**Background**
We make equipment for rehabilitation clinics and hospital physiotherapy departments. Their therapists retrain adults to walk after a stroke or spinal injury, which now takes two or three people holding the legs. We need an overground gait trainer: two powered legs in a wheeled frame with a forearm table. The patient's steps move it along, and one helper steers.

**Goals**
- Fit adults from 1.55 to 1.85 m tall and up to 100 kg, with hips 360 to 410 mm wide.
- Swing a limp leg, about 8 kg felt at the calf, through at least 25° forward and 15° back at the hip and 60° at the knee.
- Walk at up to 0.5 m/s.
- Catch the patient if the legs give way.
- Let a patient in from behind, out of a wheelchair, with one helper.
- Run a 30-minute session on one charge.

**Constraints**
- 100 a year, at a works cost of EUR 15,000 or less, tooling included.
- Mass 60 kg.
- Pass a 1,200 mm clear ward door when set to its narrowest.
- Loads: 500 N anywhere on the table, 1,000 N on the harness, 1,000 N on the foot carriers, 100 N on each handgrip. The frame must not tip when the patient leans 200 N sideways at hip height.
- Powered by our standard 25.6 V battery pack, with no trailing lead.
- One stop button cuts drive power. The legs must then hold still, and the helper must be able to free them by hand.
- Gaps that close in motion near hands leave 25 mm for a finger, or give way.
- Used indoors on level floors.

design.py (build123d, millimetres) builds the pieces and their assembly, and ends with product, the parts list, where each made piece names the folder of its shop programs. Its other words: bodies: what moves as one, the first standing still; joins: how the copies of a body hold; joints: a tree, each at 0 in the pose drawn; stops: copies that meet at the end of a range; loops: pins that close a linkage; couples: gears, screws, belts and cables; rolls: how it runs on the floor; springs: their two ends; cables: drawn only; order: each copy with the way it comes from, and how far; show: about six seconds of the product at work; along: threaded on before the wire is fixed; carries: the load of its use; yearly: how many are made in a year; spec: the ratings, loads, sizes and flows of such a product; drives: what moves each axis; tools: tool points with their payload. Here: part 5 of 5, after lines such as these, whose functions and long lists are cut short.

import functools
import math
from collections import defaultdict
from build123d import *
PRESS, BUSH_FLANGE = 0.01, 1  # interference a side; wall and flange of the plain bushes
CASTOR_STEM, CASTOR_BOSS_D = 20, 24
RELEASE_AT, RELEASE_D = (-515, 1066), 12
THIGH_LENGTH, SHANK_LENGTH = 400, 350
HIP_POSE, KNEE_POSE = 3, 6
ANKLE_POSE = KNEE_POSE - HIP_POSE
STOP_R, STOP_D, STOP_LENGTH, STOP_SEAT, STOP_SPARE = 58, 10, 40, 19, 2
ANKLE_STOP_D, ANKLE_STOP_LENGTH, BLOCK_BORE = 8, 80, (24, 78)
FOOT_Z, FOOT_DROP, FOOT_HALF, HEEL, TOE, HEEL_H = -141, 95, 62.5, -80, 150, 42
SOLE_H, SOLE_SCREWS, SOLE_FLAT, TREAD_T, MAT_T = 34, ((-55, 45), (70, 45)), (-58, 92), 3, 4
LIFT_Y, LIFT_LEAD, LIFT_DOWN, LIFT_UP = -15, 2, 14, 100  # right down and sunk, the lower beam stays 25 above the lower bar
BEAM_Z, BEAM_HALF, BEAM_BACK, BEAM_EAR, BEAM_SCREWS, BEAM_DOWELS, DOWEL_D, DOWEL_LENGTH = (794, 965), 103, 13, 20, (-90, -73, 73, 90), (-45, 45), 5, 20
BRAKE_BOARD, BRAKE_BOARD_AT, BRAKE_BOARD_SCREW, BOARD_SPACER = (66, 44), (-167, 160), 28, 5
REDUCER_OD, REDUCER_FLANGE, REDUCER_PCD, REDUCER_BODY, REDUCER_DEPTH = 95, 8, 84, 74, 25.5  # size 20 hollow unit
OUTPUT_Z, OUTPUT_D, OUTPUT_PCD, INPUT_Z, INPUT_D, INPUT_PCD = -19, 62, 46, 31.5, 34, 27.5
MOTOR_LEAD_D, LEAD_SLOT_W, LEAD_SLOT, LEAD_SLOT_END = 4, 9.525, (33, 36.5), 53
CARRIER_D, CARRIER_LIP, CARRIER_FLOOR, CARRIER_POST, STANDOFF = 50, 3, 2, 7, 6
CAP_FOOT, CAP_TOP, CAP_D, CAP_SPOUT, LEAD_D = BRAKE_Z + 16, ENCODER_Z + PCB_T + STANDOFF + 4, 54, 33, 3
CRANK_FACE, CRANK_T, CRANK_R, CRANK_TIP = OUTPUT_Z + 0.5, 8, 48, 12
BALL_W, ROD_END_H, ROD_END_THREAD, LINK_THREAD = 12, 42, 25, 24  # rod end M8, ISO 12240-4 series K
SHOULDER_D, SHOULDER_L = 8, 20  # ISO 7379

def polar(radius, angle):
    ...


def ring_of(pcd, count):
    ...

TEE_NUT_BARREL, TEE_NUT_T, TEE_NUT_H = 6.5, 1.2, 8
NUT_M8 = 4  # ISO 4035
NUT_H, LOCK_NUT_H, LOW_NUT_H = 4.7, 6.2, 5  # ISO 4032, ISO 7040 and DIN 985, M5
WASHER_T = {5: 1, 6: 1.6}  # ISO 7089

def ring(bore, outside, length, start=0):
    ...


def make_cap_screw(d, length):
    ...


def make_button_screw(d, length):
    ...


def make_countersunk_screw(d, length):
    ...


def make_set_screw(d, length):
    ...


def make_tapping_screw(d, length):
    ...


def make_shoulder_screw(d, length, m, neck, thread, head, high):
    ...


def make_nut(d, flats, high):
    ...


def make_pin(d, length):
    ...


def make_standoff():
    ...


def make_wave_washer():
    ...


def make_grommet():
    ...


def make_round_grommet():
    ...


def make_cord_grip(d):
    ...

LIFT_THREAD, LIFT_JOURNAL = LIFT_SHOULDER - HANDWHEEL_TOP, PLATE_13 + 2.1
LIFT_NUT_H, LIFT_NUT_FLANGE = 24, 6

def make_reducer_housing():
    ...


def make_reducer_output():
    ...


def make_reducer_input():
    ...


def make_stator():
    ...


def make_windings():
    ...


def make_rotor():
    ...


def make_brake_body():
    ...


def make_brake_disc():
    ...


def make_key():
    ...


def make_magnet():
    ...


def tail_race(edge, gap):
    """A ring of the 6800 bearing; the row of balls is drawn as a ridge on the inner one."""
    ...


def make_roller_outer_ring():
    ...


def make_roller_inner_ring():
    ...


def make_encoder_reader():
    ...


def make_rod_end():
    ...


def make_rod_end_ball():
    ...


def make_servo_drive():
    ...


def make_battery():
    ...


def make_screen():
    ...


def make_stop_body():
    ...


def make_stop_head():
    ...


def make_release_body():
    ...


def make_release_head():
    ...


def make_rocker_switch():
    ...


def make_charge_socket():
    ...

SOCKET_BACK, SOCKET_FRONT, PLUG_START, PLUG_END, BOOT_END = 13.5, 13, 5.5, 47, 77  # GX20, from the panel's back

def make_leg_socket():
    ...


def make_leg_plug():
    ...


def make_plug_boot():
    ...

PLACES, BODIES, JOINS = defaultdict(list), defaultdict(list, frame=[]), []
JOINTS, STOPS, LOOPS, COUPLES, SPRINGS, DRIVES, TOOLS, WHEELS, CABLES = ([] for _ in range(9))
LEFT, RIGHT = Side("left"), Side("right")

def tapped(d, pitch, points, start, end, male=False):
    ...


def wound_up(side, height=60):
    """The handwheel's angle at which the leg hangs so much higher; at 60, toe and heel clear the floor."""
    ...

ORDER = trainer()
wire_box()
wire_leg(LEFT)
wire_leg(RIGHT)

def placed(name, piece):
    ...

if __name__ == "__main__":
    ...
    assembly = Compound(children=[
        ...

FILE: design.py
        *placed("Hip reducer output", make_reducer_output()),  # Hip reducer output
        *placed("Hip reducer input", make_reducer_input()),  # Hip reducer input
        *placed("Knee reducer housing", make_reducer_housing()),  # Knee reducer housing
        *placed("Knee reducer output", make_reducer_output()),  # Knee reducer output
        *placed("Knee reducer input", make_reducer_input()),  # Knee reducer input
        *placed("Hip motor stator", make_stator()),  # Hip motor stator
        *placed("Hip motor windings", make_windings()),  # Hip motor windings
        *placed("Hip motor rotor", make_rotor()),  # Hip motor rotor
        *placed("Knee motor stator", make_stator()),  # Knee motor stator
        *placed("Knee motor windings", make_windings()),  # Knee motor windings
        *placed("Knee motor rotor", make_rotor()),  # Knee motor rotor
        *placed("Brake body", make_brake_body()),  # Brake body
        *placed("Brake disc", make_brake_disc()),  # Brake disc
        *placed("Brake key", make_key()),  # Brake key
        *placed("Board spacer", ring(3.2, 6, BOARD_SPACER)),  # Board spacer
        *placed("Standoff M3x6", make_standoff()),  # Standoff M3x6
        *placed("Encoder ring", ring(REDUCER_BODY + 2, 2 * CRANK_R, 6)),  # Encoder ring
        *placed("Encoder reader", make_encoder_reader()),  # Encoder reader
        *placed("Hip bearing outer ring", make_roller_outer_ring()),  # Hip bearing outer ring
        *placed("Hip bearing inner ring", make_roller_inner_ring()),  # Hip bearing inner ring
        *placed("Dowel pin 10x40", make_pin(STOP_D + PRESS, STOP_LENGTH)),  # Dowel pin 10x40
        *placed("Dowel pin 8x80", make_pin(ANKLE_STOP_D + PRESS, ANKLE_STOP_LENGTH)),  # Dowel pin 8x80
        *placed("Dowel pin 5x20", make_pin(DOWEL_D + PRESS, DOWEL_LENGTH)),  # Dowel pin 5x20
        *placed("Large washer M5", ring(5.3, 15, WASHER_T[5])),  # Large washer M5
        *placed("Large washer M6", ring(6.4, 18, WASHER_T[6])),  # Large washer M6
        *placed("Wave washer", make_wave_washer()),  # Wave washer
        *placed("Rod end", make_rod_end()),  # Rod end
        *placed("Rod end ball", make_rod_end_ball()),  # Rod end ball
        *placed("Shoulder screw 8x20", make_shoulder_screw(SHOULDER_D, SHOULDER_L, 6, 2.6, 11, 13, 5.5)),  # Shoulder screw 8x20
        *placed("Grommet", make_grommet()),  # Grommet
        *placed("Round grommet", make_round_grommet()),  # Round grommet
        *placed("Cord grip", make_cord_grip(9)),  # Cord grip
        *placed("Lead clip", make_cord_grip(2 * LEAD_D)),  # Lead clip
        *placed("Motor lead clip", make_cord_grip(MOTOR_LEAD_D)),  # Motor lead clip
        *placed("Servo drive", make_servo_drive()),  # Servo drive
        *placed("Battery", make_battery()),  # Battery
        *placed("Screen", make_screen()),  # Screen
        *placed("Stop button body", make_stop_body()),  # Stop button body
        *placed("Stop button head", make_stop_head()),  # Stop button head
        *placed("Stop button nut", ring(16, 20, 4)),  # Stop button nut
        *placed("Release button body", make_release_body()),  # Release button body
        *placed("Release button head", make_release_head()),  # Release button head
        *placed("Release button nut", make_nut(RELEASE_D, 14, 3)),  # Release button nut
        *placed("Leg socket", make_leg_socket()),  # Leg socket
        *placed("Socket nut", make_nut(20, 23, 2)),  # Socket nut
        *placed("Leg plug", make_leg_plug()),  # Leg plug
        *placed("Plug boot", make_plug_boot()),  # Plug boot
        *placed("Cap screw M3x8", make_cap_screw(3, 8)),  # Cap screw M3x8
        *placed("Cap screw M3x12", make_cap_screw(3, 12)),  # Cap screw M3x12
        *placed("Cap screw M3x20", make_cap_screw(3, 20)),  # Cap screw M3x20
        *placed("Cap screw M3x35", make_cap_screw(3, 35)),  # Cap screw M3x35
        *placed("Cap screw M4x12", make_cap_screw(4, 12)),  # Cap screw M4x12
        *placed("Cap screw M5x12", make_cap_screw(5, 12)),  # Cap screw M5x12
        *placed("Cap screw M5x16", make_cap_screw(5, 16)),  # Cap screw M5x16
        *placed("Cap screw M5x22", make_cap_screw(5, 22)),  # Cap screw M5x22
        *placed("Cap screw M6x16", make_cap_screw(6, 16)),  # Cap screw M6x16
        *placed("Cap screw M6x20", make_cap_screw(6, 20)),  # Cap screw M6x20
        *placed("Button screw M4x10", make_button_screw(4, 10)),  # Button screw M4x10
        *placed("Button screw M4x12", make_button_screw(4, 12)),  # Button screw M4x12
        *placed("Button screw M5x8", make_button_screw(5, 8)),  # Button screw M5x8
        *placed("Button screw M5x10", make_button_screw(5, 10)),  # Button screw M5x10
        *placed("Button screw M5x12", make_button_screw(5, 12)),  # Button screw M5x12
        *placed("Button screw M5x16", make_button_screw(5, 16)),  # Button screw M5x16
        *placed("Button screw M5x30", make_button_screw(5, 30)),  # Button screw M5x30
        *placed("Button screw M5x35", make_button_screw(5, 35)),  # Button screw M5x35
        *placed("Button screw M5x40", make_button_screw(5, 40)),  # Button screw M5x40
        *placed("Button screw M5x45", make_button_screw(5, 45)),  # Button screw M5x45
        *placed("Button screw M5x55", make_button_screw(5, 55)),  # Button screw M5x55
        *placed("Button screw M6x20", make_button_screw(6, 20)),  # Button screw M6x20
        *placed("Button screw M8x20", make_button_screw(8, 20)),  # Button screw M8x20
        *placed("Button screw M5x6", make_button_screw(5, 6)),  # Button screw M5x6
        *placed("Set screw M5x10", make_set_screw(5, 10)),  # Set screw M5x10
        *placed("Tapping screw 2.9x9.5", make_tapping_screw(2.9, 9.5)),  # Tapping screw 2.9x9.5
        *placed("Tapping screw 3.5x16", make_tapping_screw(3.5, 16)),  # Tapping screw 3.5x16
        *placed("Tapping screw 3.5x19", make_tapping_screw(3.5, 19)),  # Tapping screw 3.5x19
        *placed("Button screw M6x16 with thread lock", make_button_screw(6, 16)),  # Button screw M6x16 with thread lock
        *placed("Countersunk screw M4x16", make_countersunk_screw(4, 16)),  # Countersunk screw M4x16
        *placed("Nut M5", make_nut(5, 8, NUT_H)),  # Nut M5
        *placed("Lock nut M5", make_nut(5, 8, LOCK_NUT_H)),  # Lock nut M5
        *placed("Low lock nut M5", make_nut(5, 8, LOW_NUT_H)),  # Low lock nut M5
        *placed("Lock nut M6", make_nut(6, 10, 7)),  # Lock nut M6
        *placed("Lock nut M8", make_nut(8, 13, NUT_M8)),  # Lock nut M8
        *placed("Washer M6", ring(6.4, 12, WASHER_T[6])),  # Washer M6
        *placed("Insert M4", ring(4, 5, 6, -6)),  # Insert M4
        *placed("Insert M5", ring(5, 6, 8, -8)),  # Insert M5
        *placed("Encoder magnet", make_magnet()),  # Encoder magnet
        *placed("Tail bearing inner ring", tail_race(5, 0)),  # Tail bearing inner ring
        *placed("Tail bearing outer ring", tail_race(9.5, 0.05)),  # Tail bearing outer ring
        *placed("Main switch", make_rocker_switch()),  # Main switch
        *placed("Charge socket", make_charge_socket()),  # Charge socket
        *placed("Charge socket nut", make_nut(8, 13, NUT_M8)),  # Charge socket nut
    ])

STEEL, MILD_STEEL, STAINLESS = "structural steel S355", "mild steel S235", "stainless steel 304"
ALU, STRONG_ALU, SHEET_ALU = "aluminium 6061-T6", "aluminium 7075-T6", "aluminium 5052-H32"
WHITE, SLATE, ANODISED, BUSH = "white paint", "#33343f plastic", "#2b2c34 anodised aluminium", "filled pa6 with solid lubricant"
LINED_STEEL = "mild steel strip with sintered bronze and PTFE lining"
CASTOR = "swivel castor 125 x 32, stem M12 x 20, brake, 100 kg"
LEAD_SCREW = "lead screw Tr12 x 2 with machined ends and bronze flange nut, self-locking"
HIP_REDUCER = "strain wave reducer, hollow unit 20, 100 to 1, 40 N m, bore 21"
KNEE_REDUCER = "strain wave reducer, hollow unit 20, 160 to 1, 40 N m, bore 21"
HIP_MOTOR = "frameless torque motor 70 x 10, bore 40, 0.75 N m, wound for 0.06 N m an ampere"
KNEE_MOTOR = "frameless torque motor 70 x 10, bore 40, 0.75 N m, wound for 0.04 N m an ampere"
BRAKE = "spring-applied brake 0.5 N m, 24 V, bore 6, 46 x 25"
ROLLER_BEARING = "bolted crossed roller bearing 55 x 120 x 15, through holes, static 29.5 kN"
ROD_END = "rod end M8, male, right-hand, bore 8, 10 kN"
STOP_BUTTON = "emergency stop button in one piece, for a 16 mm hole, 30 mm head, twist release, 2 NC"
RELEASE_BUTTON = "momentary push button for a 12 mm hole, spring return, 1 NO, 36 V 2 A"
LEG_PLUG = "circular cable plug with bend relief, keyed, M20 x 1 ring, 8 contacts, 5 A each"


def made(folder, material, finish, **more):
    return {"folder": folder, "material": material, "finish": finish, **more}


def bought(name, material, finish, grams, **more):
    return {"bought": name, "material": material, "finish": finish, "grams": grams, **more}


# One stride: the hip's and the knee's flexion and, in stance, the sole's pitch, toe up, from heel strike to toe-off.
STANCE = [(20, 4, 14), (14, 6, 0), (7, 5, 0), (0, 4, 0), (-7, 4, 0), (-13, 8, -8)]
SWING = [(-6, 45), (10, 60), (22, 50), (24, 22)]
SOLE_DROP = FOOT_DROP + SOLE_H + TREAD_T

def sole_at(hip, knee, pitch, edge):
    """How far an edge of the tread is below the hip axis, and ahead of it."""
    return Vector(polar(THIGH_LENGTH, hip)) + Vector(polar(SHANK_LENGTH, hip - knee)) + Vector(polar(SOLE_DROP, pitch)) + Vector(polar(edge, pitch + 90))


def walk(steps=3):
    """The legs are wound down to the floor. The standing sole rolls from heel to toe while its hip floats, and draws the frame along."""
    cycle, half, roll, show, (heel, toe) = STANCE + SWING, len(STANCE) - 1, 0, [], SOLE_FLAT
    for k in range(half // 2, half // 2 + steps * half + 1):
        move = {"roll": round(roll)} if show else wound_up(LEFT, 2.5 - LIFT_DOWN) | wound_up(RIGHT, 2.5 - LIFT_DOWN)
        for side, phase in ((RIGHT, k % len(cycle)), (LEFT, (k + half) % len(cycle))):
            hip, knee, *pitch = cycle[phase]
            sink = min(0, max(sole_at(*cycle[phase], edge).X for edge in SOLE_FLAT) - sole_at(HIP_POSE, KNEE_POSE, 0, 0).X) if pitch else 0
            ankle = pitch[0] + knee - hip - ANKLE_POSE if pitch else 0
            move |= {side("hip"): hip - HIP_POSE, side("knee"): knee - KNEE_POSE, side("ankle"): ankle, side("float"): round(sink, 1)}
        show.append({"move": move, "seconds": 0.33 if show else 1.2, "steady": True})
        before, after = STANCE[k % half], STANCE[k % half + 1]
        edge = heel if before[2] > 0 else toe
        roll += (sole_at(*before, edge) - sole_at(*after, edge)).Y
    return show


product = {
    "name": "Overground gait trainer with two powered legs",
    "yearly": 100,
    "pieces": {
        "Base tube left": made("base_tube_left", STEEL, WHITE),
        "Base tube right": made("base_tube_right", STEEL, WHITE),
        "Base coupler": made("base_coupler", STEEL, WHITE),
        "Base cap": made("base_cap", STEEL, WHITE),
        "Sleeve foot": made("sleeve_foot", STEEL, WHITE),
        "Castor boss": made("castor_boss", STEEL, WHITE),
        "Outrigger": made("outrigger", STEEL, WHITE),
        "Front sleeve": made("front_sleeve", STEEL, WHITE),
        "Rear sleeve": made("rear_sleeve", STEEL, WHITE),
        "Leg collar": made("leg_collar", STEEL, WHITE),
        "Leg fin": made("leg_fin", STEEL, WHITE),
        "Leg cap": made("leg_cap", STEEL, WHITE),
        "Rear leg": made("rear_leg", STEEL, WHITE),
        "Leg insert": made("leg_insert", STEEL, WHITE),
        "Frame post": made("frame_post", STEEL, WHITE),
        "Upper bar": made("upper_bar", STEEL, WHITE),
        "Lower bar": made("lower_bar", STEEL, WHITE),
        "Rail elbow left": made("rail_elbow_left", STEEL, WHITE),
        "Rail elbow right": made("rail_elbow_right", STEEL, WHITE),
        "Rail cap": made("rail_cap", STEEL, WHITE),
        "Rail slider": made("rail_slider", STEEL, WHITE),
        "Rear handle": made("rear_handle", STEEL, WHITE),
        "Back socket": made("back_socket", STEEL, WHITE),
        "Table rest": made("table_rest", STEEL, WHITE),
        "Centre tube": made("centre_tube", STEEL, WHITE),
        "Shelf": made("shelf", STEEL, WHITE),
        "Upright": made("upright", STEEL, WHITE),
        "Upright insert": made("upright_insert", STEEL, WHITE),
        "Table lug": made("table_lug", STEEL, WHITE),
        "Handle": made("handle", STEEL, WHITE),
        "Handle collar": made("handle_collar", STEEL, WHITE),
        "Back tube": made("back_tube", STEEL, WHITE),
        "Back slider": made("back_slider", STEEL, WHITE),
        "Back peg": made("back_peg", STEEL, WHITE),
        "Back rib": made("back_rib", STEEL, WHITE),
        "Belt anchor": made("belt_anchor", STEEL, WHITE),
        "Back bracket": made("back_bracket", STEEL, WHITE),
        "Front inner post": made("front_inner_post", STRONG_ALU, "aluminium"),
        "Rear inner post": made("rear_inner_post", STRONG_ALU, "aluminium"),
        "Table tube": made("table_tube", MILD_STEEL, WHITE),
        "Thigh slider": made("thigh_slider", STRONG_ALU, ANODISED),
        "Side panel left": made("side_panel_left", SHEET_ALU, WHITE),
        "Side panel right": made("side_panel_right", SHEET_ALU, WHITE),
        "Table board": made("table_board", "plywood", "plywood"),
        "Back board": made("back_board", "plywood", "plywood"),
        "Hip pad board": made("hip_pad_board", "plywood", "black paint"),
        "Table foam": made("table_foam", "foam", "grey foam"),
        "Back foam": made("back_foam", "foam", "grey foam"),
        "Hip pad foam": made("hip_pad_foam", "foam", "grey foam"),
        "Table cover": made("table_cover", "leather", "#202023 plastic"),
        "Back cover": made("back_cover", "leather", "#202023 plastic"),
        "Hip pad cover": made("hip_pad_cover", "fabric", "black fabric"),
        "Hand loop": made("hand_loop", "fabric", "black fabric"),
        "Shoulder strap": made("shoulder_strap", "fabric", "black fabric"),
        "Strap binding": made("strap_binding", "fabric", "black fabric"),
        "Lock tab": made("lock_tab", "fabric", "black fabric"),
        "Side strap": made("side_strap", "fabric", "black fabric"),
        "Chest strap": made("chest_strap", "fabric", "black fabric"),
        "Waist belt": made("waist_belt", "fabric", "black fabric"),
        "Leg loop": made("leg_loop", "fabric", "black fabric"),
        "Riser": made("riser", "fabric", "black fabric"),
        "Instep strap": made("instep_strap", "fabric", "black fabric"),
        "Foot strap": made("foot_strap", "fabric", "black fabric"),
        "Cuff strap": made("cuff_strap", "fabric", "black fabric"),
        "Cuff pad": made("cuff_pad", "foam", "black foam"),
        "Foot mat": made("foot_mat", "rubber", "black rubber"),
        "Tread": made("tread", "rubber", "black rubber"),
        "Float buffer": made("float_buffer", "rubber", "black rubber"),
        "Slot flap": made("slot_flap", "rubber", "#33343f rubber"),
        "Control box": made("control_box", "PA12", "white plastic"),
        "Box back": made("box_back", "PA12", "black plastic"),
        "Loop grip": made("loop_grip", "PA12", "black plastic"),
        "Encoder cap": made("encoder_cap", "PA12", "black plastic"),
        "Lead bush": made("lead_bush", "PA12", "black plastic"),
        "Spring guide": made("spring_guide", "PA12", "white plastic"),
        "Sole": made("sole", "PA12", "black plastic"),
        "Cuff shell": made("cuff_shell", "PA12", "black plastic"),
        "Hip shell left": made("hip_shell_left", "PA12", SLATE),
        "Hip shell right": made("hip_shell_right", "PA12", SLATE),
        "Hip cover left": made("hip_cover_left", "PA12", SLATE),
        "Hip cover right": made("hip_cover_right", "PA12", SLATE),
        "Control board": made("control_board", "FR4", "green"),
        "Encoder board": made("encoder_board", "FR4", "green"),
        "Brake board": made("brake_board", "FR4", "green"),
        "Hip plate left": made("hip_plate_left", ALU, "aluminium"),
        "Hip plate right": made("hip_plate_right", ALU, "aluminium"),
        "Carriage beam": made("carriage_beam", ALU, "aluminium"),
        "Lift beam": made("lift_beam", ALU, "aluminium"),
        "Lift stop": made("lift_stop", ALU, "aluminium"),
        "Shaft holder": made("shaft_holder", ALU, "aluminium"),
        "Hanger": made("hanger", ALU, "aluminium"),
        "Handwheel": made("handwheel", ALU, "aluminium"),
        "Drive disc": made("drive_disc", ALU, "aluminium"),
        "Motor housing": made("motor_housing", ALU, "aluminium"),
        "Rotor shaft": made("rotor_shaft", ALU, "aluminium"),
        "Magnet sleeve": made("magnet_sleeve", ALU, "aluminium"),
        "Encoder carrier": made("encoder_carrier", ALU, "aluminium"),
        "Drive ring": made("drive_ring", ALU, "aluminium"),
        "Hip crank": made("hip_crank", ALU, "aluminium"),
        "Knee crank": made("knee_crank", ALU, "aluminium"),
        "Hip link": made("hip_link", ALU, "aluminium"),
        "Thigh head left": made("thigh_head_left", ALU, ANODISED),
        "Thigh head right": made("thigh_head_right", ALU, ANODISED),
        "Rod plug": made("rod_plug", ALU, ANODISED),
        "Link eye": made("link_eye", ALU, ANODISED),
        "Knee eye": made("knee_eye", ALU, ANODISED),
        "Rod tube": made("rod_tube", ALU, ANODISED),
        "Knee shell A": made("knee_shell_a", ALU, ANODISED),
        "Knee shell B": made("knee_shell_b", ALU, ANODISED),
        "Shank tube": made("shank_tube", ALU, ANODISED),
        "Ankle link": made("ankle_link", ALU, ANODISED),
        "Ankle block left": made("ankle_block_left", ALU, ANODISED),
        "Ankle block right": made("ankle_block_right", ALU, ANODISED),
        "Cuff slide": made("cuff_slide", ALU, ANODISED),
        "Cuff bar": made("cuff_bar", SHEET_ALU, ANODISED),
        "Foot plate": made("foot_plate", SHEET_ALU, ANODISED),
        "Thigh tube": made("thigh_tube", STEEL, "blackened steel"),
        "Knee pin": made("knee_pin", STAINLESS, "stainless steel"),
        "Ankle pin": made("ankle_pin", STAINLESS, "stainless steel"),
        "Friction plate": made("friction_plate", STAINLESS, "stainless steel"),
        "Ankle spring": made("ankle_spring", "spring steel", "blackened steel"),
        "Float spring": made("float_spring", "spring steel", "blackened steel"),
        "Castor head": bought(CASTOR, "mild steel", "black paint", 130, threads=tapped(12, 1.75, [(0, 0)], 0, CASTOR_STEM, True)),
        "Castor fork": bought(CASTOR, "PA6-GF30", "black plastic", 260),
        "Castor hub": bought(CASTOR, "PP", "white plastic", 150),
        "Castor tyre": bought(CASTOR, "TPE", "#8a8a86 plastic", 160),
        "Locking pin 6x25": bought("detent pin 6 x 25 with knob, stainless, 17 kN double shear", STAINLESS, "stainless steel", 10),
        "Locking pin 6x50": bought("detent pin 6 x 50 with knob, stainless, 17 kN double shear", STAINLESS, "stainless steel", 16),
        "Locking pin 6x32": bought("detent pin 6 x 32 with knob, stainless, 17 kN double shear", STAINLESS, "stainless steel", 12),
        "Grip": bought("handle grip 33 x 116 for 25 mm tube", "rubber", "black rubber", 45),
        "Tube plug 25": bought("tube end plug for tube dia. 25 x 1-2.5, soft ribs", "TPE", "white plastic", 3),
        "Tube plug 32": bought("tube end plug for tube dia. 32 x 1-2.5, soft ribs", "TPE", "white plastic", 4),
        "Square plug": bought("tube end plug for tube 25 x 25 x 1-2.5, soft ribs", "TPE", "white plastic", 4),
        "Tee nut": bought("tee nut M5 x 8, four prongs, steel", "mild steel", "zinc steel", 3, threads=tapped(5, 0.8, [(0, 0)], TEE_NUT_T - TEE_NUT_H, TEE_NUT_T)),
        "Rivet nut": bought("blind rivet nut M4, flat head, sheet 0.5-3, steel", "zinc steel", "zinc steel", 1.4, threads=tapped(4, 0.7, [(0, 0)], -5.5, -10)),
        "Strap adjuster": bought("ladder lock 25 mm, acetal", "acetal (POM)", "dark grey plastic", 6),
        "Buckle 25": bought("quick-release buckle with ladder-lock ends for 25 mm webbing, acetal", "acetal (POM)", "black plastic", 6),
        "Buckle 50": bought("quick-release buckle with ladder-lock ends for 50 mm webbing, acetal", "acetal (POM)", "black plastic", 23),
        "Harness buckle": bought("adjustable quick-release harness buckle for 50 mm webbing, aluminium, 9 kN", "aluminium", "black paint", 95),
        "Footman loop": bought("footman loop for 20 mm webbing, stainless", STAINLESS, "stainless steel", 20),
        "Table piping": bought("upholstery piping 4 mm, vinyl, by the metre", "TPE", "#8a8a86 plastic", 20),
        "Guide shaft": bought("hollow linear shaft 16 g6 x 428, bore 10, induction-hardened to 60 HRC, hard-chromed, with a cross hole", "hardened bearing steel", "chrome", 410),
        "Bush 8": bought("flanged plain bush 8 x 10 x 5.5, flange 15, plastic", BUSH, "dark grey plastic", 0.4),
        "Bush 15": bought("flanged composite bush 15 x 17 x 9, flange 23", LINED_STEEL, "tin-plated steel", 4.8),
        "Ball bush": bought("linear ball bush 16 x 28 x 37, standard, 774 N", "bearing steel", "ground steel", 69),
        "Bump stop": bought("bump stop 24 x 20, bore 17, polyurethane rubber, 80 Shore A, 950 N at a quarter of its length", "rubber", "#c9b27c rubber", 5.5),
        "Lead screw": bought(LEAD_SCREW, "steel C45", "steel", 150, threads=tapped(6, 1, [(0, 0)], LIFT_JOURNAL, LIFT_JOURNAL + 10, True) + tapped(12, LIFT_LEAD, [(0, 0)], -LIFT_THREAD, 0, True)),
        "Lead nut": bought(LEAD_SCREW, "bronze", "brass", 80, threads=tapped(12, LIFT_LEAD, [(0, 0)], 0, LIFT_NUT_H)),
        "Hip reducer housing": bought(HIP_REDUCER, "alloy steel", "grey steel", 938),
        "Hip reducer output": bought(HIP_REDUCER, "bearing steel", "bright steel", 276, threads=tapped(4, 0.7, ring_of(OUTPUT_PCD, 8), -OUTPUT_Z, -OUTPUT_Z - 6)),
        "Hip reducer input": bought(HIP_REDUCER, "alloy steel", "bright steel", 120, threads=tapped(3, 0.5, ring_of(INPUT_PCD, 6), -INPUT_Z, 4.5 - INPUT_Z)),
        "Knee reducer housing": bought(KNEE_REDUCER, "alloy steel", "grey steel", 938),
        "Knee reducer output": bought(KNEE_REDUCER, "bearing steel", "bright steel", 276, threads=tapped(4, 0.7, ring_of(OUTPUT_PCD, 8), -OUTPUT_Z, -OUTPUT_Z - 6)),
        "Knee reducer input": bought(KNEE_REDUCER, "alloy steel", "bright steel", 120, threads=tapped(3, 0.5, ring_of(INPUT_PCD, 6), -INPUT_Z, 4.5 - INPUT_Z)),
        "Hip motor stator": bought(HIP_MOTOR, "laminated silicon steel", "steel", 89),
        "Hip motor windings": bought(HIP_MOTOR, "copper, potted", "copper", 103),
        "Hip motor rotor": bought(HIP_MOTOR, "steel ring with neodymium magnets", "nickel", 72),
        "Knee motor stator": bought(KNEE_MOTOR, "laminated silicon steel", "steel", 89),
        "Knee motor windings": bought(KNEE_MOTOR, "copper, potted", "copper", 103),
        "Knee motor rotor": bought(KNEE_MOTOR, "steel ring with neodymium magnets", "nickel", 72),
        "Brake body": bought(BRAKE, "mild steel", "zinc steel", 177),
        "Brake disc": bought(BRAKE, "steel hub, aluminium disc with linings", "black", 13),
        "Brake key": bought("parallel key 2 x 2 x 8, DIN 6885 A", "steel C45", "steel", 0.2),
        "Board spacer": bought("aluminium round spacer M3 x 5, plain, outside 6", "aluminium", "aluminium", 0.3),
        "Standoff M3x6": bought("male-female hexagon standoff M3 x 6 + 6, 5.5 across flats, brass", "brass", "brass", 1.41, threads=tapped(3, 0.5, [(0, 0)], -0.75, -STANDOFF, True) + tapped(3, 0.5, [(0, 0)], STANDOFF, STANDOFF - 4.5)),
        "Encoder ring": bought("magnetic scale ring 76 x 96 x 6, absolute", "stainless steel 430", "dark grey steel", 60),
        "Encoder reader": bought("read head of an absolute magnetic ring encoder, 17 bit, 5 V 0.5 W", "aluminium", "black paint", 12),
        "Hip bearing outer ring": bought(ROLLER_BEARING, "bearing steel", "ground steel", 631),
        "Hip bearing inner ring": bought(ROLLER_BEARING, "bearing steel", "ground steel", 369),
        "Dowel pin 10x40": bought("hardened dowel pin 10 m6 x 40, steel, ISO 8734", "hardened steel, 60 HRC", "ground steel", 24.7),
        "Dowel pin 8x80": bought("hardened dowel pin 8 m6 x 80, steel, ISO 8734", "hardened steel, 60 HRC", "ground steel", 31.6),
        "Dowel pin 5x20": bought("hardened dowel pin 5 m6 x 20, steel, ISO 8734", "hardened steel, 60 HRC", "ground steel", 3.1),
        "Large washer M5": bought("large or penny washer ISO7093 M5, 15 x 1, zinc steel", "zinc steel", "zinc steel", 1.2),
        "Large washer M6": bought("large or penny washer ISO7093 M6, 18 x 1.6, zinc steel", "zinc steel", "zinc steel", 2.8),
        "Wave washer": bought("bearing preload wave washer 18.6 x 15.3 x 0.25, free height 2, 25 N at 1", "spring steel", "blackened steel", 0.2, flexible=True),
        "Rod end": bought(ROD_END, "zinc steel", "zinc steel", 21.7, threads=tapped(8, 1.25, [(0, 0)], -ROD_END_H, ROD_END_THREAD - ROD_END_H, True)),
        "Rod end ball": bought(ROD_END, "bearing steel", "chrome", 10.3),
        "Shoulder screw 8x20": bought("shoulder screw 8 x 20, M6, ISO 7379, 12.9, with locking patch", "alloy steel 12.9", "blackened steel", 15, threads=tapped(6, 1, [(0, 0)], -2.6, -11, True)),
        "Grommet": bought("oval rubber grommet for a 60 x 18 slot in 8 mm plate", "rubber", "black rubber", 4),
        "Round grommet": bought("rubber grommet for a 20 mm hole, 20 x 15, 2 mm panel", "rubber", "black rubber", 2.2),
        "Cord grip": bought("cord grip, P-clip for 9 mm cable, nylon", "PA6", "black plastic", 1.5),
        "Lead clip": bought("cord grip, P-clip for a 6 mm bundle, nylon", "PA6", "black plastic", 1),
        "Motor lead clip": bought("cord grip, P-clip for 4 mm cable, nylon", "PA6", "black plastic", 0.8),
        "Servo drive": bought("servo drive 24 V, 10 A, 20 A peak, CAN, brake output, two encoder inputs", "aluminium", "black paint", 70),
        "Battery": bought("lithium-ion battery pack 25.6 V 5.7 Ah, 20 A, with protection board and thermistor", "lithium-ion cells in PVC", "blue plastic", 750),
        "Screen": bought("touch screen module 3.9 inch, 5 V 1 W, serial, on foam tape", "glass, ABS", "black plastic", 55),
        "Stop button body": bought(STOP_BUTTON, "PA6", "black plastic", 10, threads=tapped(16, 1, [(0, 0)], -9.5, -0.5, True)),
        "Stop button head": bought(STOP_BUTTON, "PA6", "red plastic", 6),
        "Stop button nut": bought("fixing ring M16 x 1", "PA6", "grey plastic", 1.5, threads=tapped(16, 1, [(0, 0)], 0, 4)),
        "Release button body": bought(RELEASE_BUTTON, "stainless steel", "stainless steel", 7, threads=tapped(RELEASE_D, 0.75, [(0, 0)], -12, -0.5, True)),
        "Release button head": bought(RELEASE_BUTTON, "stainless steel", "stainless steel", 1),
        "Release button nut": bought("panel nut M12 x 0.75", "brass, nickel plated", "nickel", 1.4, threads=tapped(RELEASE_D, 0.75, [(0, 0)], 0, 3)),
        "Leg socket": bought("circular panel socket, M20 x 1 shell, 8 pins, 5 A each", "zinc alloy, nickel plated", "nickel", 19, threads=tapped(20, 1, [(0, 0)], 0, SOCKET_FRONT, True)),
        "Socket nut": bought("panel nut M20 x 1", "brass, nickel plated", "nickel", 2.4, threads=tapped(20, 1, [(0, 0)], 0, 2)),
        "Leg plug": bought(LEG_PLUG, "zinc alloy, nickel plated", "nickel", 41, threads=tapped(20, 1, [(0, 0)], PLUG_START, SOCKET_FRONT)),
        "Plug boot": bought(LEG_PLUG, "TPE", "black rubber", 4),
        "Cap screw M3x8": {"bought": "ISO4762 M3x8"},
        "Cap screw M3x12": {"bought": "ISO4762 M3x12"},
        "Cap screw M3x20": {"bought": "ISO4762 M3x20"},
        "Cap screw M3x35": {"bought": "ISO4762 M3x35"},
        "Cap screw M4x12": {"bought": "ISO4762 M4x12"},
        "Cap screw M5x12": {"bought": "ISO4762 M5x12"},
        "Cap screw M5x16": {"bought": "ISO4762 M5x16"},
        "Cap screw M5x22": {"bought": "ISO4762 M5x22"},
        "Cap screw M6x16": {"bought": "ISO4762 M6x16"},
        "Cap screw M6x20": {"bought": "ISO4762 M6x20"},
        "Button screw M4x10": {"bought": "ISO7380 M4x10", "finish": "stainless steel"},
        "Button screw M4x12": {"bought": "ISO7380 M4x12", "finish": "stainless steel"},
        "Button screw M5x8": {"bought": "ISO7380 M5x8", "finish": "stainless steel"},
        "Button screw M5x10": {"bought": "ISO7380 M5x10", "finish": "stainless steel"},
        "Button screw M5x12": {"bought": "ISO7380 M5x12", "finish": "stainless steel"},
        "Button screw M5x16": {"bought": "ISO7380 M5x16", "finish": "stainless steel"},
        "Button screw M5x30": {"bought": "ISO7380 M5x30", "finish": "stainless steel"},
        "Button screw M5x35": {"bought": "ISO7380 M5x35", "finish": "stainless steel"},
        "Button screw M5x40": {"bought": "ISO7380 M5x40", "finish": "stainless steel"},
        "Button screw M5x45": {"bought": "ISO7380 M5x45", "finish": "stainless steel"},
        "Button screw M5x55": {"bought": "ISO7380 M5x55", "finish": "stainless steel"},
        "Button screw M6x20": {"bought": "ISO7380 M6x20", "finish": "stainless steel"},
        "Button screw M8x20": {"bought": "ISO7380 M8x20", "finish": "stainless steel"},
        "Button screw M5x6": {"bought": "ISO7380 M5x6", "finish": "stainless steel"},
        "Set screw M5x10": {"bought": "ISO4026 M5x10"},
        "Tapping screw 2.9x9.5": {"bought": "TAPPING 2.9x9.5"},
        "Tapping screw 3.5x16": {"bought": "TAPPING 3.5x16"},
        "Tapping screw 3.5x19": {"bought": "TAPPING 3.5x19"},
        "Button screw M6x16 with thread lock": {"bought": "ISO7380 M6x16", "finish": "stainless steel"},
        "Countersunk screw M4x16": {"bought": "ISO10642 M4x16", "finish": "stainless steel"},
        "Nut M5": {"bought": "ISO4032 M5"},
        "Lock nut M5": {"bought": "ISO7040 M5"},
        "Low lock nut M5": bought("nylon-insert nut M5, low, DIN 985, 8 x 5", "zinc steel", "zinc steel", 1.2, threads=tapped(5, 0.8, [(0, 0)], 0, LOW_NUT_H)),
        "Lock nut M6": {"bought": "ISO7040 M6"},
        "Lock nut M8": {"bought": "ISO4035 M8"},
        "Washer M6": {"bought": "ISO7089 M6"},
        "Insert M4": {"bought": "INSERT M4x6"},
        "Insert M5": {"bought": "INSERT M5x8"},
        "Encoder magnet": bought("encoder magnet 6 x 2.5, diametrically magnetised, NdFeB N35H", "neodymium, nickel plated", "nickel", 0.5),
        "Tail bearing inner ring": {"bought": "BEARING 6800"},
        "Tail bearing outer ring": {"bought": "BEARING 6800"},
        "Main switch": {"bought": "SWITCH rocker"},
        "Charge socket": {"bought": "JACK 5.5x2.1"},
        "Charge socket nut": {"bought": "ISO4035 M8x1"},
    },
    "bodies": dict(BODIES),
    "joins": JOINS,
    "joints": JOINTS,
    "stops": STOPS,
    "loops": LOOPS,
    "couples": COUPLES,
    "springs": SPRINGS,
    "drives": DRIVES,
    "tools": TOOLS,
    # The user's steps or a helper move it: no wheel is driven.
    "rolls": {"along": [0, -1, 0], "wheels": WHEELS},
    # Battery rail: the 25.6 V pack, 20 A, behind a 15 A fuse on the control board; the charge socket feeds it through a diode, 2 A.
    # Logic rails: main switch, then 5 V 0.5 A (screen, by its lead) and 3.3 V 0.1 A (microcontroller, CAN).
    # Drive rail: 25.6 V, 15 A, through two relays in series. Each coil runs through one of the stop button's two contacts, and the
    # microcontroller reads the rail behind each relay, so it finds a welded contact before the next start. Each leg's 9 mm cable takes
    # the rail (on two pins a pole) and CAN to the knee's servo drive, and a link takes them on to the hip's. The drives hold each leg's draw to 7 A.
    # Release rail: 25.6 V, 1.2 A, from the pack through a 2 A fuse and the release button, past switch and relays, on the last two cores of each leg's
    # cable, which run on from the knee drive's plug to the brake board. There it pulls in two relays, each of which takes both poles of a brake off its drive
    # and on to this rail, so nothing is fed back. While a helper holds the button, the brakes open and the legs can be moved by hand.
    # The controller ends a session with a tenth of the charge left, which keeps this rail alive.
    # Each servo drive feeds its motor (4 mm lead, 10 A rated, 20 A peak) and, through the brake board's resting contacts, its brake (3 mm leads, 24 V 0.3 A), and supplies and reads
    # its motor's encoder board and its crank's read head (3 mm leads, 5 V 0.1 A). Without the drive rail the brakes close.
    # The plugs at the boards and at the servo drives aren't drawn, and the leads end on their sockets
    "cables": CABLES,
    "order": ORDER,
    "show": walk(),
    "carries": [{"on": ["Table cover-1"], "newtons": 500}, {"on": ["Leg loop-1", "Leg loop-2"], "newtons": 1000}, {"on": ["Foot mat-1", "Foot mat-2"], "newtons": 1000}],
    "spec": {"grams": 60000, "volts": 25.6},
}
